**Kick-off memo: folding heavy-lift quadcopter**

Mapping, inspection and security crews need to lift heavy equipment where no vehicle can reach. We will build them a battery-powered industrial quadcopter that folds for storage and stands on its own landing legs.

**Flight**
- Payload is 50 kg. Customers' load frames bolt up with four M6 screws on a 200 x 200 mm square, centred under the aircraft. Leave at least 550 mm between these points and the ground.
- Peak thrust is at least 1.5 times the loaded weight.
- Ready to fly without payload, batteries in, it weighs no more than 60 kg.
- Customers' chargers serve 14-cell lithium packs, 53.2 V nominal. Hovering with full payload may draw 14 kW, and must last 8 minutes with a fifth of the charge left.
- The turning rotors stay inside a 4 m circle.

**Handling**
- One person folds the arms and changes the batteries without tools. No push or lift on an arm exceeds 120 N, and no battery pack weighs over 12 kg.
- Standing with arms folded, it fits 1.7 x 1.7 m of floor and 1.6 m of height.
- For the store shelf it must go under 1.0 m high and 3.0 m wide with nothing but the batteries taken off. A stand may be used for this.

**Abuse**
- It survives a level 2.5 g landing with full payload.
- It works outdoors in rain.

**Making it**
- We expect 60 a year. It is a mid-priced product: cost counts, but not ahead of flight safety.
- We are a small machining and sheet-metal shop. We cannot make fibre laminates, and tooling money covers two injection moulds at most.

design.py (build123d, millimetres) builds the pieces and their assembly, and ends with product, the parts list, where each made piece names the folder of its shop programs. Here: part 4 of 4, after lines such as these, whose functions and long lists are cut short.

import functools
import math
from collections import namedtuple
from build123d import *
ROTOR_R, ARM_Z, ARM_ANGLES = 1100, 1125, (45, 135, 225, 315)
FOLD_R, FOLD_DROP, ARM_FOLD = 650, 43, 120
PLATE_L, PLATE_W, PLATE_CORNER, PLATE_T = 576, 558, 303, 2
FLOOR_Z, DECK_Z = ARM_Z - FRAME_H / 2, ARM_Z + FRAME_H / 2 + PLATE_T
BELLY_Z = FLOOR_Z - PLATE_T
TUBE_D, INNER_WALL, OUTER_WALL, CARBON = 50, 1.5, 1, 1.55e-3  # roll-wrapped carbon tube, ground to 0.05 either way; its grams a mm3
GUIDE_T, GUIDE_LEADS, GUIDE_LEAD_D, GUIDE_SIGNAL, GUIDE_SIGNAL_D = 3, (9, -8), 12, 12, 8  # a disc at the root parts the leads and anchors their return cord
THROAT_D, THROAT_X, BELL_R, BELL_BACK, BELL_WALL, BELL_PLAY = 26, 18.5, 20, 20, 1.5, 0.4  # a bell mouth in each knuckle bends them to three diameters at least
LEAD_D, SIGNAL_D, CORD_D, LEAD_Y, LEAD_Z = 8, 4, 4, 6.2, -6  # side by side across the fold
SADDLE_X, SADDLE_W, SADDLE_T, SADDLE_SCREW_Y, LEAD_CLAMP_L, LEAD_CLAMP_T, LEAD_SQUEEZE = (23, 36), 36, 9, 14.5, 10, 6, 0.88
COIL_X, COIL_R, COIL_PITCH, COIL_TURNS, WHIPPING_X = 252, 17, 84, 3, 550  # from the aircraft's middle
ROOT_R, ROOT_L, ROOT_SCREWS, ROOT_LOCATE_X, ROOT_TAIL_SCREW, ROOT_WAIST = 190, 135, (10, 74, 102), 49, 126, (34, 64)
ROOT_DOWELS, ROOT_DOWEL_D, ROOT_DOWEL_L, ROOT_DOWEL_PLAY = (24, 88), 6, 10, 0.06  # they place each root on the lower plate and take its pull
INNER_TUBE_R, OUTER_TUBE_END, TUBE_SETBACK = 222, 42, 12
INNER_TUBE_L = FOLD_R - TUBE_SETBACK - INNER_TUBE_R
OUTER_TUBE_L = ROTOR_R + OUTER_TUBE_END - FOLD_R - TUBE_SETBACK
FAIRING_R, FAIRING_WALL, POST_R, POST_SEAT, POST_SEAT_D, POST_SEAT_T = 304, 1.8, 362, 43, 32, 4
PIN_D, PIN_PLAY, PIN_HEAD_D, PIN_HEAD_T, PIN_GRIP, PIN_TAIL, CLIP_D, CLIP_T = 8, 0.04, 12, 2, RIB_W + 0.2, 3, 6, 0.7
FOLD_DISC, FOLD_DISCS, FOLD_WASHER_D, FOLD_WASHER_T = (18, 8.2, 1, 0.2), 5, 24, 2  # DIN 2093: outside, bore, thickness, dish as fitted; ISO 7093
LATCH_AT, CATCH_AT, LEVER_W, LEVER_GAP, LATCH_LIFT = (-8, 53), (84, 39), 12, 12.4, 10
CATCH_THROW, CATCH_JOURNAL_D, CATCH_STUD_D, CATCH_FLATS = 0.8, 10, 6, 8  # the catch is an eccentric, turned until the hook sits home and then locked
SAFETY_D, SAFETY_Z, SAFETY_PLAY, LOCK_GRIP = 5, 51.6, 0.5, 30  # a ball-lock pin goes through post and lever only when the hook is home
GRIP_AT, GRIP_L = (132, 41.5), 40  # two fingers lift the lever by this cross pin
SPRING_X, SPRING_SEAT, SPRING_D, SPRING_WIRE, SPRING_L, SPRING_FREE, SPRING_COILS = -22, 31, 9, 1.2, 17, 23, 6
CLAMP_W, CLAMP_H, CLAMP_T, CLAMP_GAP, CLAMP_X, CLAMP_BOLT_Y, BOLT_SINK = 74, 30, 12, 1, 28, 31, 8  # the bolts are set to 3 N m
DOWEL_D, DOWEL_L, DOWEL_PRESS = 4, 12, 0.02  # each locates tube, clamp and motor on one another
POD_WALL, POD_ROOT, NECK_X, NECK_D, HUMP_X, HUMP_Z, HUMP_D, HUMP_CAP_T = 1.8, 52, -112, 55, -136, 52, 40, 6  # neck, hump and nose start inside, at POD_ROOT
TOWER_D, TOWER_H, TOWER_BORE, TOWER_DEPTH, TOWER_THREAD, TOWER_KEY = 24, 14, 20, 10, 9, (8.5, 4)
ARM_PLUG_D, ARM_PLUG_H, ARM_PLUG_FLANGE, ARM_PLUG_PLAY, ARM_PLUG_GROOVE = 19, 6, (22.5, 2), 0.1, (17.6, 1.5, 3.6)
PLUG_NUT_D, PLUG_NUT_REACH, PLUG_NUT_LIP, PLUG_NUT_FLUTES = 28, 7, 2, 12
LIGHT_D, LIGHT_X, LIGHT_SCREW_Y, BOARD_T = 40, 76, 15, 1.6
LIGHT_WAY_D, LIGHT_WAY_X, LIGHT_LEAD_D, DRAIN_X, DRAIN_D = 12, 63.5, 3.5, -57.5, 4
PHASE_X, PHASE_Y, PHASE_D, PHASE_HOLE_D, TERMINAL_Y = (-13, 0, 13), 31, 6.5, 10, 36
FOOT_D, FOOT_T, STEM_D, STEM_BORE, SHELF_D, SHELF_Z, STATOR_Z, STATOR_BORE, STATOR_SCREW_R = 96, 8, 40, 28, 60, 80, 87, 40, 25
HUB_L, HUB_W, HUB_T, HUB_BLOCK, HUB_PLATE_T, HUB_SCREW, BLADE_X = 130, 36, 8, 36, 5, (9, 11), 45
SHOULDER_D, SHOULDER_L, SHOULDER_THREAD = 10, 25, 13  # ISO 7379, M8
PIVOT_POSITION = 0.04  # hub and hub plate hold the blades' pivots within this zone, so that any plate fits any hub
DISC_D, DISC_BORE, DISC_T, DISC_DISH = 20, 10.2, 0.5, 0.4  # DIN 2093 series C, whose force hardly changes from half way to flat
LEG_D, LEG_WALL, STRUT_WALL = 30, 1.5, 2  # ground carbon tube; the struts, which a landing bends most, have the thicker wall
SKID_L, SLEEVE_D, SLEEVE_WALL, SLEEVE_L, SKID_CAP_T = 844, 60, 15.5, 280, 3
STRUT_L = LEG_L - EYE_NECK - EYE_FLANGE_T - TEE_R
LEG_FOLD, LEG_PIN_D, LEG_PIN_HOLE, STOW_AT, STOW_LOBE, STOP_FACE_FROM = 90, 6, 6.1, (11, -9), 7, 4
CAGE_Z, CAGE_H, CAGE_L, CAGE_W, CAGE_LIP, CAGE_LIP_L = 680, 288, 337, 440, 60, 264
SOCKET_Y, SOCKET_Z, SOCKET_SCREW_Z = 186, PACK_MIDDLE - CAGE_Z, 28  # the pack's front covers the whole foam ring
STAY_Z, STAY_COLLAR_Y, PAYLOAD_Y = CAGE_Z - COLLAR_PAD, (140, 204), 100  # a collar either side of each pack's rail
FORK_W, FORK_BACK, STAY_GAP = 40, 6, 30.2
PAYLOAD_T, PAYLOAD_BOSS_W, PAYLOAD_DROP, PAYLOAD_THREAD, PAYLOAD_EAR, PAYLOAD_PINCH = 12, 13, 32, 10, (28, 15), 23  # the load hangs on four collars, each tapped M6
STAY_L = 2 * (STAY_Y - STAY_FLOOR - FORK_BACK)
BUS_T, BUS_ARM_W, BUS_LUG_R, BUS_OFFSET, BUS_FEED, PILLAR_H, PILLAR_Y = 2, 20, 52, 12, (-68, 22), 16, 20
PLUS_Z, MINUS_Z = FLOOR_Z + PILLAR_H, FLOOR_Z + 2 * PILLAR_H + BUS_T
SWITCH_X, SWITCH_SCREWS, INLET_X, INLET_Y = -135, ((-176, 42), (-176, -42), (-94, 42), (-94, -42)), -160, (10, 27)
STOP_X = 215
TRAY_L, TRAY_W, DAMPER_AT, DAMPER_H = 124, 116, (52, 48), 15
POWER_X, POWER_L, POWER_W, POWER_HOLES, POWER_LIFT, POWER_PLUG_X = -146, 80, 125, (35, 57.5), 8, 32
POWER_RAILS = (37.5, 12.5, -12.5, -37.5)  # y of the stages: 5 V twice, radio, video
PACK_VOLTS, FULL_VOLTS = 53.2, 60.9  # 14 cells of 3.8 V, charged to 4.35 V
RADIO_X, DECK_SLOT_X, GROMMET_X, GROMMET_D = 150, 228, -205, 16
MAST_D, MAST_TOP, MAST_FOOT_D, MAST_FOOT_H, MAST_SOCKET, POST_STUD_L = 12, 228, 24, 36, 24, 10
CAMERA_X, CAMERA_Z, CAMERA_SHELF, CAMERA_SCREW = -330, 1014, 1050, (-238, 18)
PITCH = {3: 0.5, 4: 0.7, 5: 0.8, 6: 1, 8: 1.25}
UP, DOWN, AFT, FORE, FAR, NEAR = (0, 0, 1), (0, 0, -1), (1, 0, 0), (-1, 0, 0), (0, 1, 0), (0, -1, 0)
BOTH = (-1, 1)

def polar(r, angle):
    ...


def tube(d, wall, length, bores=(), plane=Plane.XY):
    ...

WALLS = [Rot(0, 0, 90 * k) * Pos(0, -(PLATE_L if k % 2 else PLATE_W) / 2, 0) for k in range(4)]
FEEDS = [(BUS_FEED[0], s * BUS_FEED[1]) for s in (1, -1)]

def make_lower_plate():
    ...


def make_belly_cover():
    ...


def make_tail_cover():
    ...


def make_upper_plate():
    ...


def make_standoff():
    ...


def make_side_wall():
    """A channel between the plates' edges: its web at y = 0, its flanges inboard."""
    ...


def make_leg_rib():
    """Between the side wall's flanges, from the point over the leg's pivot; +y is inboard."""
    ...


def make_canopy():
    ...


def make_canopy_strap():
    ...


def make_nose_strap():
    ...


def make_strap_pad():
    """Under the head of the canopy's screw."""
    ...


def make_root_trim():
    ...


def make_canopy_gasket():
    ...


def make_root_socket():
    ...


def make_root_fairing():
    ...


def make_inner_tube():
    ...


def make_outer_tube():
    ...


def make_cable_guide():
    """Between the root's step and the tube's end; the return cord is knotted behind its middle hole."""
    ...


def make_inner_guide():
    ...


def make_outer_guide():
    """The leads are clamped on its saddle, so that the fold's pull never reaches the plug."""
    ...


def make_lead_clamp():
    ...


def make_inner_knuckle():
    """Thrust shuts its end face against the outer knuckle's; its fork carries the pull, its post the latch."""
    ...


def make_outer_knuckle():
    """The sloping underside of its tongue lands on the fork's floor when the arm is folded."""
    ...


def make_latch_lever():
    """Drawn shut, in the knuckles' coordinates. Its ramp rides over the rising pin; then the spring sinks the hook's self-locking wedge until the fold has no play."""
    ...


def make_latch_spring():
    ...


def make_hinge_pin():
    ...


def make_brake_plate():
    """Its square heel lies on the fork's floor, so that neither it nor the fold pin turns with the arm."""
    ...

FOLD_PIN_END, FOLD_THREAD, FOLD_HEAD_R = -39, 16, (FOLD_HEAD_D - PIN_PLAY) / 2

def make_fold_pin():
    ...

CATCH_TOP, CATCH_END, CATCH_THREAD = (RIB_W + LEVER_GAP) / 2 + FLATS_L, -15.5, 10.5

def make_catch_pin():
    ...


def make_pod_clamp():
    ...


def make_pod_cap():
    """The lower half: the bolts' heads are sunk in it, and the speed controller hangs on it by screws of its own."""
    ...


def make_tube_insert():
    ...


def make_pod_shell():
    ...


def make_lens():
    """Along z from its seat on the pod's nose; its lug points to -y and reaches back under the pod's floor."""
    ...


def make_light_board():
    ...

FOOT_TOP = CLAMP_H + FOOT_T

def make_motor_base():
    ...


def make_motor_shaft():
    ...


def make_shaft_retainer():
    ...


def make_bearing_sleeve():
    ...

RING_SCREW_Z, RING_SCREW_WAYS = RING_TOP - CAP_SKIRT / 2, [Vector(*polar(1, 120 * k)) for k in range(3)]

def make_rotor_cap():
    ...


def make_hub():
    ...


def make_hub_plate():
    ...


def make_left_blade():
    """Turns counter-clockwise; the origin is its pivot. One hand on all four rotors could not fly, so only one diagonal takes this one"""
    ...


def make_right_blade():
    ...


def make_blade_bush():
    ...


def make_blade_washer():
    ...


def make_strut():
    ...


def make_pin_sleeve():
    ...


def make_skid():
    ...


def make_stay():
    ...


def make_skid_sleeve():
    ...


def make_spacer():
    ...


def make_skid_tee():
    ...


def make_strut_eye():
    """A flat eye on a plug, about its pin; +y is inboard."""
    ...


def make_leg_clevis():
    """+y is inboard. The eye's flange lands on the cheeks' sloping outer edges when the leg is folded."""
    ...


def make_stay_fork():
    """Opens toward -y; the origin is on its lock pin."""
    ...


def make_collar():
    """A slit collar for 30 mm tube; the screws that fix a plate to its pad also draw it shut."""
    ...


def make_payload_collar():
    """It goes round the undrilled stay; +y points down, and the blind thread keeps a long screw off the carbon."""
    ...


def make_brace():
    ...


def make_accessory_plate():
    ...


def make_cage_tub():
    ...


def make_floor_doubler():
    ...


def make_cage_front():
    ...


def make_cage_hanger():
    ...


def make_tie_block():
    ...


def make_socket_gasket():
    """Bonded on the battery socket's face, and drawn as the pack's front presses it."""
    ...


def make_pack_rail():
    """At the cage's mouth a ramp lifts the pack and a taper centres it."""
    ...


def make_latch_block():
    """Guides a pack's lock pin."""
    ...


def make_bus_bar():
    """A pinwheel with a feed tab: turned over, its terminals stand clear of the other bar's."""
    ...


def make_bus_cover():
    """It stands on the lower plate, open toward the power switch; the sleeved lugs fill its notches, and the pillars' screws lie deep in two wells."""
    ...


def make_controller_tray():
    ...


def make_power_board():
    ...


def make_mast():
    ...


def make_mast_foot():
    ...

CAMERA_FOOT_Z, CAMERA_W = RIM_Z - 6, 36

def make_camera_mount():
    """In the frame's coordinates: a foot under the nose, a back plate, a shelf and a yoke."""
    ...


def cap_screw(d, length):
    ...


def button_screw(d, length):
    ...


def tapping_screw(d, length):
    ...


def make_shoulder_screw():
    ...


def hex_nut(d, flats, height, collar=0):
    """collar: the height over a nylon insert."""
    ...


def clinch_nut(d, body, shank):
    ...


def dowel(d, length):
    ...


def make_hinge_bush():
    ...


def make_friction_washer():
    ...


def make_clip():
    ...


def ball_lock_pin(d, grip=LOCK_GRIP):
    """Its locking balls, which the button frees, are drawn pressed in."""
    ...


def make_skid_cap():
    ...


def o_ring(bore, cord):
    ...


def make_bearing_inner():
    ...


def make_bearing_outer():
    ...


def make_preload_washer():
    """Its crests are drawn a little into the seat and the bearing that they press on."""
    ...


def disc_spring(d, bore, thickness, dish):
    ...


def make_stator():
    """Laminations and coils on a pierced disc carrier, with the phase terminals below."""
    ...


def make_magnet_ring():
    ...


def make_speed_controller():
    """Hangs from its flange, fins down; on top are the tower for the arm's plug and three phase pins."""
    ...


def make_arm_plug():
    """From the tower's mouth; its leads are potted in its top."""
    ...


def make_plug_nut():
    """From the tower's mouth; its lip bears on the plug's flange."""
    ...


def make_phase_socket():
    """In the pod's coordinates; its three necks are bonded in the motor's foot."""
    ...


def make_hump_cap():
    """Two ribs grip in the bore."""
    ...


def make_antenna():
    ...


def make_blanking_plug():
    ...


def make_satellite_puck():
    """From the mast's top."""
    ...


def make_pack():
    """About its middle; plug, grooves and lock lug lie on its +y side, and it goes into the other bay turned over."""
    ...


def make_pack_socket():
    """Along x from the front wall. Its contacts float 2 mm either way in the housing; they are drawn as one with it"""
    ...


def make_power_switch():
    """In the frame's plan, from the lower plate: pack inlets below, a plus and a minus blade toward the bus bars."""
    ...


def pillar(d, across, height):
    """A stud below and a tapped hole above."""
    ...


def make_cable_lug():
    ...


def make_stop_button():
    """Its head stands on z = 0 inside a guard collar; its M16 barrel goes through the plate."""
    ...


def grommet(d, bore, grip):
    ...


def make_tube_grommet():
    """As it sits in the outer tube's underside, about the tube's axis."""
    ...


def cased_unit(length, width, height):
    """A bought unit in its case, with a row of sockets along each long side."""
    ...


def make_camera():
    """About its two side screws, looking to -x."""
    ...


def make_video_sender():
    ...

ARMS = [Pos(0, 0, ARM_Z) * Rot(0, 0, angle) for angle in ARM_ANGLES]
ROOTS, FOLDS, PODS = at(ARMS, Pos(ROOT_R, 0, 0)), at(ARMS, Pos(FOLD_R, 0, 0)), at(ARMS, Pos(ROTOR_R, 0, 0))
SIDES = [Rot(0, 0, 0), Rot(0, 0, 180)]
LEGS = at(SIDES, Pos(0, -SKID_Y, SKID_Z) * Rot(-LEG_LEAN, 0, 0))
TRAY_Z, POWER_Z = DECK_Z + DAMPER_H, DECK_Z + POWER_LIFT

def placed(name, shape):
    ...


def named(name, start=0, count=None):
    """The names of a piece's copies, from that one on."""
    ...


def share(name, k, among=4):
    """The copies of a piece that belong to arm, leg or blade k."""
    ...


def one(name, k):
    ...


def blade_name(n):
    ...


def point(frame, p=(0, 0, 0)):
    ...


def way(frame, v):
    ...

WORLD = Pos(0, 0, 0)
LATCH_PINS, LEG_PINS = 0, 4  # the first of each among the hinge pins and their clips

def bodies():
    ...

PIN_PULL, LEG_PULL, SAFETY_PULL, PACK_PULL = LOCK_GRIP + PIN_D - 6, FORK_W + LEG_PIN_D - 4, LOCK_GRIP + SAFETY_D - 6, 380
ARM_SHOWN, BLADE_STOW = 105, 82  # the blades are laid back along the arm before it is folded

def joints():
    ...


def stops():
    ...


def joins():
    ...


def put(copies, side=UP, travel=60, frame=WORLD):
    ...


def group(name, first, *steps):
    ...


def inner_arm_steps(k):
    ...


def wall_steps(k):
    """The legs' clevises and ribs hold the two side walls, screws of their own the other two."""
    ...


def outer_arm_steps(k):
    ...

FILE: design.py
def pod_steps(k):
    arm, mine = ARMS[k], functools.partial(share, k=k)
    outer, inner = mine("Bearing outer ring"), mine("Bearing inner ring")
    return [group(f"lamp {k + 1}", one("Lens", k), put(mine("Lens seal"), FORE, 30, arm)),
            group(f"pod shell {k + 1}", one("Pod shell", k), put(mine("Hump cap"), FORE, 20, arm), put(mine("Light grommet"), AFT, 20, arm),
                  put(mine("Light board"), AFT, 20, arm), put(mine("Light screw"), AFT, 20, arm), put(f"@lamp {k + 1}", AFT, 40, arm), put(mine("Lens screw"), DOWN, 30)),
            put(f"@pod shell {k + 1}", AFT, 200, arm), put(mine("Tube grommet"), DOWN, 30),
            *[group(f"clamp {n + 1}", one("Pod clamp", n), put(one("Pod dowel", n), UP, 20)) for n in (2 * k, 2 * k + 1)],
            put([f"@clamp {n + 1}" for n in (2 * k, 2 * k + 1)], UP, 90),
            group(f"bell {k + 1}", one("Rotor cap", k), put(mine("Magnet ring"), DOWN, 30), *[put(copy, tuple(out), 15, arm) for copy, out in zip(mine("Ring screw"), RING_SCREW_WAYS)],
                  put(mine("Motor shaft"), DOWN, 70), put(mine("Bell screw"), UP, 20)),
            group(f"motor {k + 1}", one("Motor base", k), put(mine("Phase socket"), DOWN, 20), put([outer[0], inner[0]], DOWN, 70), put(mine("Bearing sleeve"), UP, 80),
                  put(mine("Preload washer"), UP, 20), put([outer[1], inner[1]], UP, 30), put(mine("Stator"), UP, 50), put(mine("Stator screw"), UP, 40),
                  put(f"@bell {k + 1}", UP, 90), put(mine("Shaft retainer"), DOWN, 60), put(mine("Retainer screw"), DOWN, 70)),
            put(f"@motor {k + 1}", UP, 100),
            *[step for j, cap in enumerate(mine("Pod cap")) for step in (put(cap, DOWN, 50), put(mine("Pod bolt")[2 * j:2 * j + 2], DOWN, 80))],
            group(f"plug {k + 1}", one("Arm plug", k), put(mine("Plug seal"), DOWN, 20)),
            group(f"controller {k + 1}", one("Speed controller", k), put(f"@plug {k + 1}", UP, 30), put(mine("Plug nut"), UP, 30)),
            put(f"@controller {k + 1}", DOWN, 40), put(mine("Controller screw") + mine("Shell screw"), DOWN, 40)]


def leg_steps(k):
    leg, mine = LEGS[k], functools.partial(share, k=k, among=2)
    tees, sleeves, caps, pins = mine("Skid tee"), mine("Skid sleeve"), mine("Skid cap"), mine("Leg pin")
    return [group(f"skid {k + 1}", one("Skid", k), put(tees[0], FORE, 370, leg), put(tees[1], AFT, 370, leg), put(mine("Skid screw"), UP, 50, leg),
                  put(caps[0], FORE, 30, leg), put(caps[1], AFT, 30, leg), put(sleeves[0], FORE, 300, leg), put(sleeves[1], AFT, 300, leg)),
            group(f"leg {k + 1}", one("Brace", k), put(named("Collar", 4 * k, 4), FAR, 30, leg), put(mine("Brace screw"), NEAR, 40, leg), put(mine("Strut"), UP, 490, leg),
                  put(named("Collar", 8 + 2 * k, 2), UP, 520, leg), put(mine("Spacer"), AFT, 30, leg), put(mine("Accessory plate"), AFT, 30, leg),
                  put(mine("Accessory screw"), AFT, 100, leg), put(mine("Pin sleeve"), AFT, 40, leg), put(mine("Strut eye"), UP, 50, leg), put(mine("Eye screw"), FAR, 20, leg),
                  put(f"@skid {k + 1}", DOWN, 50, leg), put(mine("Tee pinch screw"), NEAR, 40, leg)),
            put(f"@leg {k + 1}", NEAR, 70, SIDES[k]), put(named("Hinge pin", LEG_PINS + 2 * k, 2), AFT, 40, leg), put(named("Hinge clip", LEG_PINS + 2 * k, 2), DOWN, 25),
            put(pins[0], FORE, 60, leg), put(pins[1], AFT, 60, leg)]


def propeller_steps(k):
    """Built and balanced on the bench; four screws hold it on its motor."""
    mine, washers, pair = functools.partial(share, k=k), share("Blade washer", k), (2 * k, 2 * k + 1)
    return [*[group(f"blade {n + 1}", blade_name(n), put(one("Blade bush", n), UP, 20), put(one("Disc spring", n), UP, 20)) for n in pair],
            group(f"propeller {k + 1}", one("Hub", k), put(washers[::2], UP, 30), put([f"@blade {n + 1}" for n in pair], UP, 50), put(washers[1::2], UP, 20),
                  put(mine("Hub plate"), UP, 20), put(mine("Blade screw"), UP, 45), put(mine("Blade nut"), DOWN, 20)),
            put(f"@propeller {k + 1}", UP, 30), put(mine("Hub screw"), UP, 50)]


def cage_steps():
    stays = [group(f"stay {j + 1}", one("Stay", j), put(one("Payload collar", 2 * j), NEAR, 275), put(one("Payload collar", 2 * j + 1), FAR, 275),
                   put(share("Payload pinch screw", j, 2), DOWN, 40), put(named("Collar", 12 + 4 * j, 4)[::2], NEAR, 235),
                   put(named("Collar", 12 + 4 * j, 4)[1::2], FAR, 235), put(one("Stay fork", j), NEAR, 45), put(one("Stay fork", 3 - j), FAR, 45),
                   put([one("Fork screw", j), one("Fork screw", 3 - j)], DOWN, 20)) for j in range(2)]
    sides = [step for j, s in enumerate(BOTH) for step in (put(one("Latch block", j), (0, s, 0), 20), put(share("Block screw", j, 2), (0, -s, 0), 20),
                                                           put(share("Cage nut", j, 2), (0, -s, 0), 15))]
    return [*stays, group("cage front", "Cage front-1", put(named("Pack socket"), AFT, 40), put(named("Socket screw"), FORE, 20), put(named("Socket gasket"), AFT, 20)),
            group("cage", "Cage tub-1", *sides, put(named("Floor doubler"), UP, 20), put(["@stay 1", "@stay 2"], DOWN, 40), put(named("Stay screw"), UP, 40),
                  put(named("Pack rail"), AFT, 360), put(named("Rail screw", 0, 4), DOWN, 25), put(named("Rail screw", 4), UP, 25)),
            put("@cage", DOWN, 80), put("@cage front", FORE, 60),
            *[put(named("Cage screw", 2 * j, 2) + named("Cage screw", 4 + 2 * j, 2) + share("Front screw", j, 2), (0, s, 0), 20) for j, s in enumerate(BOTH)],
            put(named("Cage screw", 8), FORE, 20)]


def order():
    steps = [{"put": ["Lower plate-1"]}, put(named("Cage hanger") + named("Tie block"), DOWN, 20), put(named("Hanger screw"), UP, 30), put("Grommet-1", DOWN, 15),
             put(named("Belly cover") + named("Tail cover"), UP, 10),
             *[group(f"bar {j + 1}", one("Bus bar", j), put(named("Lug nut")[j::2], DOWN, 15)) for j in range(2)],
             put("Camera mount-1", DOWN, 20), put(named("Mount washer"), DOWN, 10), put(named("Mount screw"), DOWN, 30), put(named("Mount nut"), UP, 15),
             put("Stop button-1", DOWN, 40), put("Stop nut-1", UP, 40), put("Power switch-1", UP, 30), put(named("Switch screw"), DOWN, 20),
             put(named("Bus pillar", 0, 2), UP, 20), put(named("Pillar nut"), DOWN, 20), put("@bar 1", UP, 40), put("Feed screw-1", UP, 50),
             put(named("Bus pillar", 2), UP, 20), put("@bar 2", UP, 20), put("Feed screw-2", UP, 30),
             put(named("Cable lug"), UP, 50), put(named("Lug screw"), UP, 50), put("Bus cover-1", UP, 60), put(named("Pillar screw"), UP, 30)]
    steps += [step for k in range(4) for step in wall_steps(k) + inner_arm_steps(k)]
    steps += [put(named("Standoff"), UP, 20), put(named("Standoff screw", 0, 12), DOWN, 20),
              group("deck", "Upper plate-1", put(named("Damper") + named("Board pillar"), UP, 15), put(named("Deck nut"), DOWN, 15),
                    put(["Controller tray-1", "Radio-1"], UP, 20), put(named("Deck screw", 0, 4), UP, 20), put("Flight controller-1", UP, 20)),
              put("@deck", UP, 120), put(named("Deck bolt") + named("Wall screw", 8) + named("Rib screw") + named("Standoff screw", 12), UP, 25),
              put("Power board-1", UP, 20), put(named("Deck screw", 4), UP, 20), *cage_steps()]
    steps += [step for k in range(2) for step in leg_steps(k)] + [step for k in range(4) for step in outer_arm_steps(k) + pod_steps(k)]
    steps += [put("Camera-1", FORE, 50), put("Camera screw-1", NEAR, 20), put("Camera screw-2", FAR, 20), put("Video sender-1", FORE, 60),
              put("Mast-1", UP, 40), put("Satellite puck-1", UP, 30),
              group("canopy", "Canopy-1", put("Canopy strap-1", NEAR, 15), put("Canopy strap-2", FAR, 15), put("Nose strap-1", FORE, 15),
                    *[put(pad, side, 15) for pad, side in zip(named("Strap pad"), (NEAR, FAR, FORE))],
                    *[put(one("Root trim", k), AFT, 15, arm) for k, arm in enumerate(ARMS)]),
              put("@canopy", UP, 320), *[put(one("Canopy screw", k), NEAR, 30, WALLS[k]) for k in range(4)]]
    steps += [step for k in range(4) for step in propeller_steps(k)]
    return steps + [put(named("Pack"), AFT, PACK_PULL), put("Lock pin-1", NEAR, 60), put("Lock pin-2", FAR, 60)]


# ---------------------------------------------------------------- cables, all
# 53 V main rail (60.9 V on full packs; every part on it is rated for 80 V or more): two 14S packs in parallel, 265 A in loaded hover, 600 A peak.
#   Two 35 mm2 leads from each pack socket to the power switch (fuse, precharge, current sensor), its two blades to the covered bus bars,
#   and a 6 AWG pair through each arm to the sealed, screw-locked plug of its 200 A speed controller, which has its capacitor bank on its own bridge.
# Each speed controller, limited to 165 A: three pins into the phase socket, and three 8 AWG leads from there to its stator (sensorless; no brake, no encoder);
#   from its plug a two-core lead of 12 V 0.1 A to its light board, and a signal and telemetry cable to the flight controller.
# The fold draws 56 mm of each lead. They are clamped behind the outer guide, slide through the inner one, and lie in the inner tube as a coil that holds 150 mm;
#   a shock cord up its middle, whipped to them and stretched to 15 N, draws them back as the arm is closed. Their braided sleeve is left out
# Battery data: each pack's cell voltages, thermistor and trip state go from its socket to the power switch, and with the measured current on to the flight controller.
# 53 V standby rail, fused 5 A, ahead of the switch: to the power board, whose four fused stages make 5 V 1 A twice for the flight controller (0.7 A with the
#   satellite puck; either stage carries it alone, and one lead also brings the divided pack voltage), 12 V 1 A for the radio alone (0.33 A),
# and 12 V 1 A for video sender and camera (0.5 A).
# The power switch closes only on the pilot's command, by the radio's own lead, and opens on it whatever the flight controller does: so nobody stands under live rotors.
# Stop button, for work on the ground: two normally closed loops to the power switch. Opening both cuts the main rail; releasing it closes nothing.
# The small plugs at the signal leads' ends, and the ties that hold the leads to the standoffs, are left out
def cable(d, colour, *runs):
    """Each run: a body, the frame that its points are given in, and (point, direction) pairs."""
    return {"d": d, "finish": f"{colour} rubber", "through": [[body, point(frame, p), way(frame, v)] for body, frame, *pairs in runs for p, v in pairs]}


def coil(phase):
    """A lead's turns in the inner tube, from that angle past the bottom."""
    def on_turn(angle):
        down, across = polar(COIL_R, phase + angle)
        return (COIL_X + COIL_PITCH * angle / 360, across, -down), (COIL_PITCH / math.tau, down, across)

    return [on_turn(angle) for angle in range(45, 360 * COIL_TURNS, 45)]


def across_fold(k, y):
    """Straight through both guides and the clamp, then in waves, which let the plug be drawn out of the pod."""
    arm, waves = ARMS[k], [((FOLD_R + 100 + 65 * j, y, 13 * (-1) ** j), AFT) for j in range(5)]
    return [("frame", arm, ((WHIPPING_X, y, LEAD_Z), AFT), ((FOLD_R - THROAT_X, y, LEAD_Z), AFT)),
            (f"arm {k + 1}", arm, ((FOLD_R + THROAT_X, y, LEAD_Z), AFT), ((FOLD_R + SADDLE_X[1] + 5, y, LEAD_Z), AFT), *waves)]


def arm_cables(k):
    arm, pod, outer, plug, disc = ARMS[k], PODS[k], f"arm {k + 1}", TOWER_H + ARM_PLUG_H - CLAMP_H, INNER_TUBE_R - GUIDE_T
    found = [cable(CORD_D, "blue", ("frame", arm, ((disc, 0, 0), AFT), ((WHIPPING_X, 0, 0), AFT)))]
    for colour, s, z in (("red", 1, PLUS_Z), ("black", -1, MINUS_Z)):
        start = ((BUS_LUG_R + 26, s * BUS_OFFSET, z + BUS_T + 5 - ARM_Z), AFT), ((disc, s * GUIDE_LEADS[0], GUIDE_LEADS[1]), AFT)
        found.append(cable(LEAD_D, colour, ("frame", arm, *start, *coil(50 * s)), *across_fold(k, s * LEAD_Y),
                           (outer, pod, ((-25, s * 4.3, 15), AFT), ((1, s * 4.3, plug), DOWN))))
    sx, sy = (1 if c > 0 else -1 for c in way(arm, AFT)[:2])
    found.append(cable(SIGNAL_D, "grey", ("frame", WORLD, ((sx * 21, sy * 27, TRAY_Z + 11), (0, sy, 0)), ((sx * 21, sy * 43, TRAY_Z - 5), DOWN), ((sx * 21, sy * 43, DECK_Z), DOWN)),
                       ("frame", arm, ((65, sx * sy * 15, 20), AFT), ((ROOT_R - 10, 0, GUIDE_SIGNAL), AFT), ((disc, 0, GUIDE_SIGNAL), AFT), *coil(180),
                        ((WHIPPING_X - 28, 11, 2), (1, -0.3, -0.4))),
                       *across_fold(k, 0), (outer, pod, ((-22, 0, 6), AFT), ((-6, 0, plug), DOWN))))
    found += [cable(PHASE_D, "black", (outer, pod, ((x, PHASE_Y, FOOT_TOP), UP), ((x, TERMINAL_Y, STATOR_Z - 10), UP))) for x in PHASE_X]
    return found + [cable(LIGHT_LEAD_D, "black", (outer, pod, ((7, 0, plug), UP), ((22, 0, 5), AFT), ((LIGHT_WAY_X - 5, 0, 0), AFT), ((LIGHT_X, 0, 0), AFT)))]


def aerial_cable(k, side, *start):
    """From the deck, down between the plates and beside the root's rib to the stud on arm k."""
    stud = POST_SEAT - POST_STUD_L
    end = [((POST_R, 0, MAST_TOP), UP)] if k == 0 else []
    return cable(2, "black", ("frame", WORLD, *start), ("frame", ARMS[k], ((270, side * 30, 28), (1, -side * 0.3, 0)), ((ROOT_R + ROOT_L, side * 19, 28), AFT),
                                                        ((POST_R - 7, side * 3.5, 27), (1, -side * 0.5, 0)), ((POST_R, 0, stud), UP), *end))


def cables():
    found = [c for k in range(4) for c in arm_cables(k)]
    top, board, px, (first, second, radio, video) = CAGE_Z + SOCKET_Z + 36, POWER_Z + BOARD_T, POWER_PLUG_X, POWER_RAILS
    found += [cable(11, colour, ("frame", WORLD, ((INLET_X, s * (SOCKET_Y + dy), top), UP), ((INLET_X, s * (120 + 1.6 * dy), 975 + 0.6 * dy), (0, -s, 0.7)),
                                 ((INLET_X, s * inlet, FLOOR_Z - 12), UP))) for s in BOTH for colour, dy, inlet in (("black", -8, INLET_Y[0]), ("red", 8, INLET_Y[1]))]
    found += [cable(3, "grey", ("frame", WORLD, ((INLET_X + 6, s * SOCKET_Y, top), UP), ((INLET_X + 6, s * 120, 975), (0, -s, 0.7)), ((INLET_X + 6, s * sum(INLET_Y) / 2, FLOOR_Z - 12), UP)))
              for s in BOTH]
    lid, loft = FLOOR_Z + 44, ARM_Z + 26
    return found + [
        cable(3, "grey", ("frame", WORLD, ((SWITCH_X + 27, -25, lid), UP), ((SWITCH_X + 45, -25, loft), AFT), ((-25, -30, loft), (1, -0.5, 0)), ((-7, -43, DECK_Z + 4), UP),
                          ((-7, -43, TRAY_Z - 2), UP), ((-7, -27, TRAY_Z + 11), FAR))),
        cable(3, "yellow", ("frame", WORLD, ((RADIO_X + 35, 10, DECK_Z + 9), AFT), ((DECK_SLOT_X - 16, 10, DECK_Z + 9), AFT), ((DECK_SLOT_X - 5, 10, DECK_Z - 2), DOWN),
                            ((DECK_SLOT_X - 16, 10, loft), FORE), ((SWITCH_X + 45, 10, loft), FORE), ((SWITCH_X + 27, 10, lid), DOWN))),
        cable(4, "grey", ("frame", WORLD, ((POWER_X + px, first, board), UP), ((POWER_X + 52, first - 8, board + 30), (1, -0.4, 0)), ((-40, 12, TRAY_Z + 11), AFT))),
        cable(5, "red", ("frame", WORLD, ((SWITCH_X - 49, 25, FLOOR_Z + 25), FORE), ((-222, 25, DECK_Z), UP), ((-202, 32, board + 35), (1, 0.3, 0)), ((POWER_X - px, first, board), DOWN))),
        cable(4, "grey", ("frame", WORLD, ((POWER_X + px, second, board), UP), ((POWER_X + 52, second - 4, board + 30), AFT), ((-40, 0, TRAY_Z + 11), AFT))),
        cable(4, "grey", ("frame", WORLD, ((POWER_X + px, radio, board), UP), ((POWER_X + 55, -38, board + 30), (1, -0.8, 0)), ((20, -85, board + 12), AFT),
                          ((RADIO_X - 21, -50, DECK_Z + 9), (0.4, 1, 0)), ((RADIO_X - 21, -27, DECK_Z + 9), FAR))),
        cable(4, "grey", ("frame", WORLD, ((40, 0, TRAY_Z + 11), AFT), ((RADIO_X - 35, 0, DECK_Z + 9), AFT))),
        cable(4, "black", ("frame", WORLD, ((POWER_X - px, video, board), UP), ((-202, -32, board + 30), (-1, 0.3, 0)), ((-220, -20, DECK_Z), DOWN), ((GROMMET_X, 0, FLOOR_Z + 5), DOWN),
                           ((GROMMET_X, 0, BELLY_Z - 4), DOWN), ((GROMMET_X - 22, 0, CAMERA_SHELF + 12), FORE), ((CAMERA_X + 27, 0, CAMERA_SHELF + 12), FORE))),
        cable(3, "black", ("frame", WORLD, ((CAMERA_X + 10, 0, CAMERA_Z + 16), UP), ((CAMERA_X + 10, 0, CAMERA_SHELF), UP))),
        cable(4, "yellow", ("frame", WORLD, ((STOP_X, 0, BELLY_Z + 28), UP), ((STOP_X - 35, 0, loft), FORE), ((SWITCH_X + 45, 0, loft), FORE), ((SWITCH_X + 27, 0, lid), DOWN))),
        aerial_cable(0, 1, ((7, 27, TRAY_Z + 11), FAR), ((25, 130, DECK_Z + 14), (0.3, 1, -0.1)), ((80, 200, DECK_Z - 10), (1, 0.5, -0.2))),
        aerial_cable(1, -1, ((RADIO_X - 21, 27, DECK_Z + 9), FAR), ((40, 150, DECK_Z + 9), (-1, 0.5, 0)), ((-80, 200, DECK_Z - 10), (-1, 0.3, -0.1))),
        aerial_cable(3, 1, ((RADIO_X + 21, -27, DECK_Z + 9), NEAR), ((212, -58, DECK_Z + 7), (1, -0.4, -0.2)), ((232, -85, DECK_Z - 12), (0, -1, -0.2))),
    ]


# ---------------------------------------------------------------- pieces
def made(name, material, finish, **more):
    return {name: {"folder": name.lower().replace(" ", "_"), "material": material, "finish": finish, **more}}


def thread(d, pitch, start, end, male=False):
    return {"male": male, "d": d, "pitch": pitch, "from": start, "to": end}


def pillar_threads(d, height):
    return [thread(d, PITCH[d], (0, 0, 0), (0, 0, -2 * d), True), thread(d, PITCH[d], (0, 0, height), (0, 0, height - 2 * d))]


def carbon_tube(d, wall, length):
    """Stock tube, which its supplier cuts and drills."""
    return f"roll-wrapped carbon tube {d} x {d - 2 * wall:g}, ground, {length:.0f} long", "#3c3d40 plastic", "carbon fibre", round(math.pi * wall * (d - wall) * length * CARBON), []


def pieces():
    al, strong, sheet = "aluminium 6061-T6", "aluminium 7075-T6", "aluminium 5052-H32"
    dark, grey, black = "#3c3d40 anodised", "#55575a anodised", "#202124 anodised"
    stud = [thread(10, 1, (0, 0, 0), (0, 0, -POST_STUD_L), True)]
    shop = [(al, dark, ["Standoff", "Root socket", "Inner knuckle", "Outer knuckle", "Pod clamp", "Pod cap", "Tube insert", "Motor base", "Rotor cap", "Skid tee", "Strut eye",
                        "Leg clevis", "Stay fork", "Collar", "Payload collar", "Leg rib", "Spacer", "Floor doubler"]), (al, "aluminium", ["Bearing sleeve"]),
            (al, black, ["Cage hanger", "Tie block", "Mast"]),
            (strong, dark, ["Lower plate", "Upper plate", "Accessory plate"]),
            (strong, grey, ["Brace"]),
            (strong, dark, ["Latch lever"]), (strong, black, ["Hub", "Hub plate"]),
            (sheet, dark, ["Side wall", "Canopy strap", "Nose strap", "Strap pad", "Cage tub", "Cage front", "Controller tray"]),
            ("ASA", "#4c4e51 plastic", ["Canopy"]), ("PC-ABS", "#3c3d40 plastic", ["Pod shell"]),
            ("PA12", "#3c3d40 plastic", ["Root fairing", "Camera mount", "Bus cover", "Inner guide", "Outer guide", "Lead clamp"]), ("resin", "#1f9a2c plastic", ["Lens"]),  # the lens is clear green
            ("PC", "black plastic", ["Belly cover", "Tail cover"]), ("acetal (POM)", "black plastic", ["Pack rail", "Latch block", "Blade washer"]),
            ("stainless steel 420", "stainless steel", ["Hinge pin", "Fold pin", "Catch pin", "Motor shaft"]),
            ("stainless steel 303", "stainless steel", ["Shaft retainer", "Blade bush", "Pin sleeve"]), ("stainless steel 304", "stainless steel", ["Latch spring"]),
            ("stainless spring steel 301", "stainless steel", ["Brake plate"]), ("ABS", "black plastic", ["Cable guide"]),
            ("copper", "tin", ["Bus bar"]), ("FR4", "green plastic", ["Power board", "Light board"]),
            ("rubber EPDM", "black rubber", ["Canopy gasket", "Root trim"]), ("foam", "#2c2c2e rubber", ["Skid sleeve", "Socket gasket"])]
    found = made("Mast foot", al, black, threads=stud)
    for material, finish, names in shop:
        for name in names:
            found |= made(name, material, finish)
    found["Fold pin"]["threads"] = [thread(8, PITCH[8], (0, 0, FOLD_PIN_END), (0, 0, FOLD_PIN_END + FOLD_THREAD - 2), True)]
    found["Catch pin"]["threads"] = [thread(CATCH_STUD_D, PITCH[CATCH_STUD_D], (0, 0, CATCH_END), (0, 0, CATCH_END + CATCH_THREAD), True)]
    found |= {name: {"bought": size, "finish": "blackened steel"} for name, size in STANDARD.items()}  # black zinc-nickel against the weather
    found |= {name: {"bought": "BEARING 6002"} for name in ("Bearing outer ring", "Bearing inner ring")} | {"Lens seal": {"bought": "ORING 44x2"}, "Plug seal": {"bought": "ORING 17x1.5"}}
    motor = "frameless outrunner motor 130 x 22, 36 slots, 42 poles, 60 rpm/V, 53 V, 4000 W, 8000 W peak"
    units = {
        "Inner tube": carbon_tube(TUBE_D, INNER_WALL, INNER_TUBE_L),
        "Outer tube": carbon_tube(TUBE_D, OUTER_WALL, OUTER_TUBE_L),
        "Strut": carbon_tube(LEG_D, STRUT_WALL, STRUT_L),
        "Skid": carbon_tube(LEG_D, LEG_WALL, SKID_L),
        "Stay": carbon_tube(LEG_D, LEG_WALL, STAY_L),
        **{f"{hand} blade": (f"folding propeller blade 52 x 20 inch, {turn}, carbon/epoxy on a foam core with a solid root, balanced in pairs, for 3000 rpm", "#4a4b4e plastic", "carbon fibre", 210, [])
           for hand, turn in (("Left", "counter-clockwise"), ("Right", "clockwise"))},
        "Stator": (motor, "copper", "electrical steel", 1000, []),
        "Magnet ring": (motor, "#3c3d40 paint", "steel", 480, []),
        "Preload washer": ("wave spring washer for a 32 mm bearing bore, 0.35 strip, 2.4 free", "steel", "spring steel", 0.5, []),
        "Disc spring": ("disc spring DIN 2093 C 20 x 10.2 x 0.5, 1.15 free", "stainless steel", "stainless spring steel", 0.9, []),
        "Fold spring": ("disc spring DIN 2093 18 x 8.2 x 1, 1.5 free", "stainless steel", "stainless spring steel", 1.6, []),
        "Fold washer": ("large washer ISO 7093 8", "blackened steel", "steel", 6.2, []),
        "Friction washer": ("friction washer 25 x 8.2 x 1, resin-bonded lining", "#4a3a2a plastic", "friction lining", 0.8, []),
        "Speed controller": ("potted sensorless speed controller 14S 80 V 200 A with low-ESR capacitor bank, telemetry, 12 V light output and IP67 socket", black, "aluminium", 330,
                             [thread(TOWER_D, 1, (0, 0, TOWER_H), (0, 0, TOWER_H - TOWER_THREAD), True)]),
        "Arm plug": ("keyed circular plug IP67, 100 V 200 A, two power and six signal contacts, with potted leads", "#c8a020 plastic", "PA6", 15, []),
        "Plug nut": ("self-locking coupling nut M24 x 1 for the circular plug", black, "aluminium", 5, [thread(TOWER_D, 1, (0, 0, -PLUG_NUT_REACH), (0, 0, ARM_PLUG_FLANGE[1]))]),
        "Phase socket": ("three-pole socket 200 A for 6 mm pins", "black plastic", "PA6", 35, []),
        "Hump cap": ("domed ribbed plug 40", "#3c3d40 rubber", "rubber", 7, []),
        "Blade screw": (f"shoulder screw ISO 7379 10 x {SHOULDER_L}, M8", "blackened steel", "steel", 30, [thread(8, 1.25, (0, 0, -SHOULDER_L), (0, 0, -SHOULDER_L - SHOULDER_THREAD), True)]),
        "Hinge bush": ("plain bush ISO 3547 8 x 10 x 8, PTFE-lined steel", "steel", "steel", 1.7, []),
        "Lock pin": (f"ball-lock pin {PIN_D} x {LOCK_GRIP}", "stainless steel", "stainless steel", 24, []),
        "Leg pin": (f"ball-lock pin {LEG_PIN_D} x {FORK_W}", "stainless steel", "stainless steel", 18, []),
        "Safety pin": (f"ball-lock pin {SAFETY_D} x {LOCK_GRIP}", "stainless steel", "stainless steel", 12, []),
        "Skid cap": ("tube plug 30 x 1.5", "black plastic", "ABS", 4, []),
        "Pack": ("plug-in lithium pack 14S 53.2 V 30 Ah 15C with protection board, thermistor and data contacts", "#262628 plastic", "PC", 9700, []),
        "Pack socket": ("floating blind-mate anti-spark battery socket 100 V 300 A with data contacts", "#5a1a1e plastic", "PA6", 60,
                        [thread(4, 0.7, (0, 0, s * SOCKET_SCREW_Z), (12, 0, s * SOCKET_SCREW_Z)) for s in BOTH]),
        "Power switch": ("solid-state battery switch 100 V 800 A with fuse, precharge, current sensor, data port, remote input and fused standby outlet", black, "aluminium", 460,
                         [*[thread(4, 0.7, (x, y, 0), (x, y, 12)) for x, y in SWITCH_SCREWS],
                          *[thread(8, 1.25, (*feed, z - FLOOR_Z), (*feed, z - FLOOR_Z - 10)) for feed, z in zip(FEEDS, (PLUS_Z, MINUS_Z))]]),
        "Bus pillar": ("insulating pillar M5 x 16, stud and insert", "#8a2a1a plastic", "PBT-GF30", 7, pillar_threads(5, PILLAR_H)),
        "Board pillar": ("spacer M3 x 8, stud and tapped hole", "brass", "brass", 2, pillar_threads(3, POWER_LIFT)),
        "Damper": ("anti-vibration mount M3, 10 x 15", "black rubber", "steel and rubber", 3, pillar_threads(3, DAMPER_H)),
        "Cable lug": ("crimp ring lug 16 mm2 M5 with insulating sleeve", "tin", "copper", 7, []),
        "Stop button": ("latching stop button 16 mm with guard collar, two normally closed contacts, 125 V 1 A", "#c0281e plastic", "PA6", 20, [thread(16, 1, (0, 0, 0), (0, 0, -20), True)]),
        "Grommet": ("cable grommet 16 x 8", "black rubber", "rubber", 1, []),
        "Tube grommet": ("open grommet 32 x 29", "black rubber", "rubber", 1.5, []),
        "Light grommet": ("sealing grommet 13, for a 12 mm hole and a 3.5 mm lead", "black rubber", "rubber", 0.7, []),
        "Flight controller": ("flight controller 5 V 3 W with two supply inputs, gyroscopes, accelerometers and barometer", "black plastic", "aluminium", 90, []),
        "Radio": ("control and telemetry radio 12 V 4 W", "black plastic", "aluminium", 70, []),
        "Radio antenna": ("bulkhead antenna 2.4 GHz, M10 x 1", "#2a2b2d plastic", "ABS", 35, stud),
        "Blanking plug": ("blanking plug M10 x 1", "black plastic", "PA6", 2, stud),
        "Satellite puck": ("satellite receiver and compass 5 V 0.5 W", "#d4d4d4 plastic", "ASA", 55, []),
        "Camera": ("pilot's camera 12 V 1 W", "#3c3d40 plastic", "ABS", 40, [thread(3, 0.5, (0, s * CAMERA_W / 2, 0), (0, s * (CAMERA_W / 2 - 7), 0)) for s in BOTH]),
        "Video sender": ("video transmitter 12 V 5 W with stub antenna", dark, "aluminium", 75, []),
    }
    for name, (bought, finish, material, grams, threads) in units.items():
        found[name] = {"bought": bought, "finish": finish, "material": material, "grams": grams} | ({"threads": threads} if threads else {})
    found["Preload washer"]["flexible"] = found["Disc spring"]["flexible"] = True
    return found

# Every screw in a metal thread that has no lock nut is set with medium threadlocker, which no join names
STANDARD = {
    "Standoff screw": "ISO7380 M4x10", "Wall screw": "ISO7380 M5x6", "Wall nut": "CLINCH M5", "Canopy nut": "CLINCH M4", "Canopy screw": "ISO7380 M4x12",
    "Root screw": "ISO7380 M6x12", "Root locating screw": "ISO7380 M5x6", "Fairing screw": "ISO7380 M4x16", "Bulkhead nut": "ISO4035 M10x1",
    "Inner pinch screw": "ISO4762 M5x25", "Outer pinch screw": "ISO4762 M5x25", "Inner locating screw": "ISO7380 M4x10", "Outer locating screw": "ISO7380 M4x10",
    "Hinge clip": "DIN6799 6", "Pod dowel": f"ISO2338 {DOWEL_D}x{DOWEL_L}", "Pod bolt": "ISO4762 M5x60", "Ring screw": "ISO7380 M3x5", "Blade nut": "ISO10511 M8",
    "Root dowel": f"ISO2338 {ROOT_DOWEL_D}x{ROOT_DOWEL_L}", "Grip pin": f"ISO2338 {DOWEL_D}x{GRIP_L}", "Fold nut": "ISO10511 M8", "Catch nut": "ISO10511 M6",
    "Controller screw": "ISO4762 M4x10", "Bell screw": "ISO4762 M4x12", "Deck bolt": "ISO4762 M6x12", "Rib screw": "ISO7380 M5x12", "Rib bolt": "ISO7380 M5x20",
    "Shell screw": "TAPPING 3.5x13", "Light screw": "TAPPING 2.2x6.5", "Lens screw": "TAPPING 2.9x13", "Stator screw": "ISO4762 M4x12", "Retainer screw": "ISO7380 M6x16",
    "Hub screw": "ISO4762 M5x40", "Clevis screw": "ISO4762 M5x12", "Eye screw": "ISO7380 M4x6", "Tee pinch screw": "ISO4762 M4x16", "Skid screw": "ISO7380 M4x6",
    "Brace screw": "ISO7380 M4x30", "Accessory screw": "ISO4762 M4x90", "Stay screw": "ISO7380 M4x30", "Fork screw": "ISO7380 M4x6", "Hanger screw": "ISO7380 M5x12",
    "Cage screw": "ISO7380 M5x10", "Front screw": "ISO7380 M5x6", "Cage nut": "CLINCH M5", "Rail screw": "TAPPING 4.2x16", "Block screw": "TAPPING 4.2x9.5", "Socket screw": "ISO7380 M4x10",
    "Switch screw": "ISO7380 M4x10", "Pillar nut": "ISO10511 M5", "Pillar screw": "ISO4762 M5x12", "Feed screw": "ISO4762 M8x10", "Lug screw": "ISO7380 M5x6", "Lug nut": "CLINCH M5",
    "Stop nut": "ISO4035 M16x1", "Deck nut": "ISO10511 M3", "Deck screw": "ISO7380 M3x6", "Mount screw": "ISO4762 M4x20", "Mount nut": "ISO10511 M4",
    "Mount washer": "ISO7089 M4", "Camera screw": "ISO7380 M3x8", "Saddle screw": "TAPPING 2.9x13", "Payload pinch screw": "ISO4762 M4x16",
}


def standard(name):
    """The screw, nut, washer or dowel that a piece's standard size names."""
    kind, size = STANDARD[name].split()
    d, *rest = map(float, size.lstrip("M").split("x"))
    if kind == "CLINCH":
        return clinch_nut(d, *{4: (7.9, 5.4), 5: (8.7, 6.4)}[d])
    if kind == "ISO10511":
        return hex_nut(d, *{3: (5.5, 2.4, 4), 4: (7, 3.2, 5), 5: (8, 4.7, 6.2), 6: (10, 5.2, 7), 8: (13, 6.8, 9.2)}[d])
    if kind == "ISO4035":
        return hex_nut(d, *{10: (16, 5), 16: (24, 8)}[d])
    if kind == "ISO7089":
        return tube(*{4: (9, 2.35, 0.8)}[d])
    return {"ISO4762": cap_screw, "ISO7380": button_screw, "TAPPING": tapping_screw, "ISO2338": dowel}[kind](d, *rest)


PEAK_THRUST = 435  # N a rotor, at 25 N m and 2450 rpm; with 50 kg aboard it hovers at 15 N m and 1880 rpm
SPIN = {f"rotor {k + 1}": 1080 * (1 if k % 2 else -1) for k in range(4)}
UNPIN = {f"safety pin {k}": SAFETY_PULL for k in range(1, 5)} | {f"lock pin {k}": LEG_PULL for k in range(1, 5)}
STOW = {f"latch {k}": LATCH_LIFT for k in range(1, 5)} | {f"blade {n + 1}": BLADE_STOW * (-1) ** n for n in range(8)}
FOLD = {f"fold {k}": ARM_SHOWN for k in range(1, 5)} | {"leg 1": LEG_FOLD, "leg 2": LEG_FOLD}

if __name__ == "__main__":
    assembly = Compound(children=[
        *placed("Lower plate", make_lower_plate()),  # Lower plate
        *placed("Belly cover", make_belly_cover()),  # Belly cover
        *placed("Tail cover", make_tail_cover()),  # Tail cover
        *placed("Upper plate", make_upper_plate()),  # Upper plate
        *placed("Standoff", make_standoff()),  # Standoff
        *placed("Standoff screw", standard("Standoff screw")),  # Standoff screw
        *placed("Side wall", make_side_wall()),  # Side wall
        *placed("Wall nut", standard("Wall nut")),  # Wall nut
        *placed("Wall screw", standard("Wall screw")),  # Wall screw
        *placed("Leg rib", make_leg_rib()),  # Leg rib
        *placed("Rib screw", standard("Rib screw")),  # Rib screw
        *placed("Rib bolt", standard("Rib bolt")),  # Rib bolt
        *placed("Canopy nut", standard("Canopy nut")),  # Canopy nut
        *placed("Canopy gasket", make_canopy_gasket()),  # Canopy gasket
        *placed("Canopy", make_canopy()),  # Canopy
        *placed("Canopy strap", make_canopy_strap()),  # Canopy strap
        *placed("Nose strap", make_nose_strap()),  # Nose strap
        *placed("Strap pad", make_strap_pad()),  # Strap pad
        *placed("Root trim", make_root_trim()),  # Root trim
        *placed("Canopy screw", standard("Canopy screw")),  # Canopy screw
        *placed("Root socket", make_root_socket()),  # Root socket
        *placed("Root dowel", standard("Root dowel")),  # Root dowel
        *placed("Root screw", standard("Root screw")),  # Root screw
        *placed("Deck bolt", standard("Deck bolt")),  # Deck bolt
        *placed("Root locating screw", standard("Root locating screw")),  # Root locating screw
        *placed("Cable guide", make_cable_guide()),  # Cable guide
        *placed("Inner guide", make_inner_guide()),  # Inner guide
        *placed("Outer guide", make_outer_guide()),  # Outer guide
        *placed("Lead clamp", make_lead_clamp()),  # Lead clamp
        *placed("Saddle screw", standard("Saddle screw")),  # Saddle screw
        *placed("Root fairing", make_root_fairing()),  # Root fairing
        *placed("Fairing screw", standard("Fairing screw")),  # Fairing screw
        *placed("Radio antenna", make_antenna()),  # Radio antenna
        *placed("Blanking plug", make_blanking_plug()),  # Blanking plug
        *placed("Mast foot", make_mast_foot()),  # Mast foot
        *placed("Bulkhead nut", standard("Bulkhead nut")),  # Bulkhead nut
        *placed("Mast", make_mast()),  # Mast
        *placed("Satellite puck", make_satellite_puck()),  # Satellite puck
        *placed("Inner tube", make_inner_tube()),  # Inner tube
        *placed("Outer tube", make_outer_tube()),  # Outer tube
        *placed("Inner knuckle", make_inner_knuckle()),  # Inner knuckle
        *placed("Outer knuckle", make_outer_knuckle()),  # Outer knuckle
        *placed("Inner pinch screw", standard("Inner pinch screw")),  # Inner pinch screw
        *placed("Outer pinch screw", standard("Outer pinch screw")),  # Outer pinch screw
        *placed("Inner locating screw", standard("Inner locating screw")),  # Inner locating screw
        *placed("Outer locating screw", standard("Outer locating screw")),  # Outer locating screw
        *placed("Hinge bush", make_hinge_bush()),  # Hinge bush
        *placed("Friction washer", make_friction_washer()),  # Friction washer
        *placed("Brake plate", make_brake_plate()),  # Brake plate
        *placed("Fold pin", make_fold_pin()),  # Fold pin
        *placed("Fold washer", tube(FOLD_WASHER_D, (FOLD_WASHER_D - PIN_D - 0.4) / 2, FOLD_WASHER_T)),  # Fold washer
        *placed("Fold spring", disc_spring(*FOLD_DISC)),  # Fold spring
        *placed("Fold nut", standard("Fold nut")),  # Fold nut
        *placed("Catch pin", make_catch_pin()),  # Catch pin
        *placed("Catch nut", standard("Catch nut")),  # Catch nut
        *placed("Safety pin", ball_lock_pin(SAFETY_D)),  # Safety pin
        *placed("Hinge pin", make_hinge_pin()),  # Hinge pin
        *placed("Latch lever", make_latch_lever()),  # Latch lever
        *placed("Grip pin", standard("Grip pin")),  # Grip pin
        *placed("Latch spring", make_latch_spring()),  # Latch spring
        *placed("Pod shell", make_pod_shell()),  # Pod shell
        *placed("Tube insert", make_tube_insert()),  # Tube insert
        *placed("Pod clamp", make_pod_clamp()),  # Pod clamp
        *placed("Pod cap", make_pod_cap()),  # Pod cap
        *placed("Pod dowel", standard("Pod dowel")),  # Pod dowel
        *placed("Tube grommet", make_tube_grommet()),  # Tube grommet
        *placed("Light grommet", grommet(LIGHT_WAY_D + 1, LIGHT_LEAD_D, POD_WALL)),  # Light grommet
        *placed("Pod bolt", standard("Pod bolt")),  # Pod bolt
        *placed("Speed controller", make_speed_controller()),  # Speed controller
        *placed("Arm plug", make_arm_plug()),  # Arm plug
        *placed("Plug seal", o_ring(17, 1.5)),  # Plug seal
        *placed("Plug nut", make_plug_nut()),  # Plug nut
        *placed("Controller screw", standard("Controller screw")),  # Controller screw
        *placed("Shell screw", standard("Shell screw")),  # Shell screw
        *placed("Hump cap", make_hump_cap()),  # Hump cap
        *placed("Light board", make_light_board()),  # Light board
        *placed("Light screw", standard("Light screw")),  # Light screw
        *placed("Lens seal", o_ring(44, 2)),  # Lens seal
        *placed("Lens", make_lens()),  # Lens
        *placed("Lens screw", standard("Lens screw")),  # Lens screw
        *placed("Motor base", make_motor_base()),  # Motor base
        *placed("Phase socket", make_phase_socket()),  # Phase socket
        *placed("Bearing outer ring", make_bearing_outer()),  # Bearing outer ring
        *placed("Bearing inner ring", make_bearing_inner()),  # Bearing inner ring
        *placed("Preload washer", make_preload_washer()),  # Preload washer
        *placed("Stator", make_stator()),  # Stator
        *placed("Stator screw", standard("Stator screw")),  # Stator screw
        *placed("Bearing sleeve", make_bearing_sleeve()),  # Bearing sleeve
        *placed("Motor shaft", make_motor_shaft()),  # Motor shaft
        *placed("Shaft retainer", make_shaft_retainer()),  # Shaft retainer
        *placed("Retainer screw", standard("Retainer screw")),  # Retainer screw
        *placed("Rotor cap", make_rotor_cap()),  # Rotor cap
        *placed("Bell screw", standard("Bell screw")),  # Bell screw
        *placed("Magnet ring", make_magnet_ring()),  # Magnet ring
        *placed("Ring screw", standard("Ring screw")),  # Ring screw
        *placed("Hub", make_hub()),  # Hub
        *placed("Hub plate", make_hub_plate()),  # Hub plate
        *placed("Hub screw", standard("Hub screw")),  # Hub screw
        *placed("Right blade", make_right_blade()),  # Right blade
        *placed("Left blade", make_left_blade()),  # Left blade
        *placed("Blade bush", make_blade_bush()),  # Blade bush
        *placed("Blade washer", make_blade_washer()),  # Blade washer
        *placed("Disc spring", disc_spring(DISC_D, DISC_BORE, DISC_T, DISC_DISH)),  # Disc spring
        *placed("Blade screw", make_shoulder_screw()),  # Blade screw
        *placed("Blade nut", standard("Blade nut")),  # Blade nut
        *placed("Leg clevis", make_leg_clevis()),  # Leg clevis
        *placed("Clevis screw", standard("Clevis screw")),  # Clevis screw
        *placed("Strut", make_strut()),  # Strut
        *placed("Pin sleeve", make_pin_sleeve()),  # Pin sleeve
        *placed("Strut eye", make_strut_eye()),  # Strut eye
        *placed("Eye screw", standard("Eye screw")),  # Eye screw
        *placed("Skid tee", make_skid_tee()),  # Skid tee
        *placed("Tee pinch screw", standard("Tee pinch screw")),  # Tee pinch screw
        *placed("Skid screw", standard("Skid screw")),  # Skid screw
        *placed("Skid", make_skid()),  # Skid
        *placed("Skid sleeve", make_skid_sleeve()),  # Skid sleeve
        *placed("Skid cap", make_skid_cap()),  # Skid cap
        *placed("Collar", make_collar()),  # Collar
        *placed("Brace", make_brace()),  # Brace
        *placed("Brace screw", standard("Brace screw")),  # Brace screw
        *placed("Spacer", make_spacer()),  # Spacer
        *placed("Accessory plate", make_accessory_plate()),  # Accessory plate
        *placed("Accessory screw", standard("Accessory screw")),  # Accessory screw
        *placed("Stay", make_stay()),  # Stay
        *placed("Floor doubler", make_floor_doubler()),  # Floor doubler
        *placed("Stay screw", standard("Stay screw")),  # Stay screw
        *placed("Stay fork", make_stay_fork()),  # Stay fork
        *placed("Leg pin", ball_lock_pin(LEG_PIN_D, FORK_W)),  # Leg pin
        *placed("Fork screw", standard("Fork screw")),  # Fork screw
        *placed("Payload collar", make_payload_collar()),  # Payload collar
        *placed("Payload pinch screw", standard("Payload pinch screw")),  # Payload pinch screw
        *placed("Lock pin", ball_lock_pin(PIN_D)),  # Lock pin
        *placed("Cage tub", make_cage_tub()),  # Cage tub
        *placed("Cage front", make_cage_front()),  # Cage front
        *placed("Cage hanger", make_cage_hanger()),  # Cage hanger
        *placed("Tie block", make_tie_block()),  # Tie block
        *placed("Hanger screw", standard("Hanger screw")),  # Hanger screw
        *placed("Cage screw", standard("Cage screw")),  # Cage screw
        *placed("Front screw", standard("Front screw")),  # Front screw
        *placed("Cage nut", standard("Cage nut")),  # Cage nut
        *placed("Pack rail", make_pack_rail()),  # Pack rail
        *placed("Rail screw", standard("Rail screw")),  # Rail screw
        *placed("Latch block", make_latch_block()),  # Latch block
        *placed("Block screw", standard("Block screw")),  # Block screw
        *placed("Pack socket", make_pack_socket()),  # Pack socket
        *placed("Socket gasket", make_socket_gasket()),  # Socket gasket
        *placed("Socket screw", standard("Socket screw")),  # Socket screw
        *placed("Pack", make_pack()),  # Pack
        *placed("Power switch", make_power_switch()),  # Power switch
        *placed("Switch screw", standard("Switch screw")),  # Switch screw
        *placed("Bus pillar", pillar(5, 14, PILLAR_H)),  # Bus pillar
        *placed("Pillar nut", standard("Pillar nut")),  # Pillar nut
        *placed("Bus bar", make_bus_bar()),  # Bus bar
        *placed("Bus cover", make_bus_cover()),  # Bus cover
        *placed("Pillar screw", standard("Pillar screw")),  # Pillar screw
        *placed("Feed screw", standard("Feed screw")),  # Feed screw
        *placed("Lug nut", standard("Lug nut")),  # Lug nut
        *placed("Cable lug", make_cable_lug()),  # Cable lug
        *placed("Lug screw", standard("Lug screw")),  # Lug screw
        *placed("Stop button", make_stop_button()),  # Stop button
        *placed("Stop nut", standard("Stop nut")),  # Stop nut
        *placed("Grommet", grommet(GROMMET_D, 8, PLATE_T)),  # Grommet
        *placed("Damper", pillar(3, 10, DAMPER_H)),  # Damper
        *placed("Board pillar", pillar(3, 5.5, POWER_LIFT)),  # Board pillar
        *placed("Deck nut", standard("Deck nut")),  # Deck nut
        *placed("Controller tray", make_controller_tray()),  # Controller tray
        *placed("Power board", make_power_board()),  # Power board
        *placed("Deck screw", standard("Deck screw")),  # Deck screw
        *placed("Flight controller", cased_unit(80, 50, 20)),  # Flight controller
        *placed("Radio", cased_unit(70, 50, 18)),  # Radio
        *placed("Camera mount", make_camera_mount()),  # Camera mount
        *placed("Mount washer", standard("Mount washer")),  # Mount washer
        *placed("Mount screw", standard("Mount screw")),  # Mount screw
        *placed("Mount nut", standard("Mount nut")),  # Mount nut
        *placed("Camera", make_camera()),  # Camera
        *placed("Camera screw", standard("Camera screw")),  # Camera screw
        *placed("Video sender", make_video_sender()),  # Video sender
        *placed("Hinge clip", make_clip()),  # Hinge clip
    ])

    product = {
        "name": "Folding heavy-lift quadcopter",
        "yearly": 60,
        "pieces": pieces(),
        "bodies": bodies(),
        "joins": joins(),
        "joints": joints(),
        "stops": stops(),
        "springs": [{"copy": one("Latch spring", k), "from": ["frame", point(fold, (SPRING_X, 0, SPRING_SEAT))],
                     "to": [f"latch {k + 1}", point(fold, (SPRING_X, 0, SPRING_SEAT + SPRING_L))]} for k, fold in enumerate(FOLDS)],
        "drives": [{"joint": f"rotor {k}", "by": [f"Stator-{k}", f"Magnet ring-{k}"], "rated": 16, "peak": 26, "speed": 15600, "brake": False} for k in range(1, 5)],
        "tools": [{"on": "Payload collar-1", "at": [0, 0, STAY_Z - PAYLOAD_DROP], "payload_kg": 50}],  # it hangs on all four collars
        "balances": True,  # it flies
        "carries": [{"on": named("Payload collar"), "newtons": 490}],
        "cables": cables(),
        "order": order(),
        "tolerances": {name: {"features": [{"at": [s * BLADE_X, 0, thickness / 2], "position": PIVOT_POSITION} for s in BOTH]}
                       for name, thickness in (("Hub", HUB_T), ("Hub plate", HUB_PLATE_T))},
        "show": [{"light": True, "seconds": 0.3},
                 {"move": SPIN, "seconds": 2.4, "steady": True},
                 {"move": UNPIN, "seconds": 0.3},
                 {"move": STOW, "seconds": 0.5},
                 {"move": FOLD, "seconds": 1.1},
                 {"move": dict.fromkeys(FOLD, 0), "seconds": 1.1},
                 {"move": dict.fromkeys(STOW, 0), "seconds": 0.5},
                 {"move": dict.fromkeys(UNPIN, 0), "seconds": 0.3}],
        "spec": {"grams": 46000,
                 "volts": PACK_VOLTS, "watts": 14000,
                 "loads": [{"on": one("Motor base", k), "newtons": PEAK_THRUST, "way": UP, "at": point(pod, (0, 0, FOOT_TOP))} for k, pod in enumerate(PODS)]},
    }
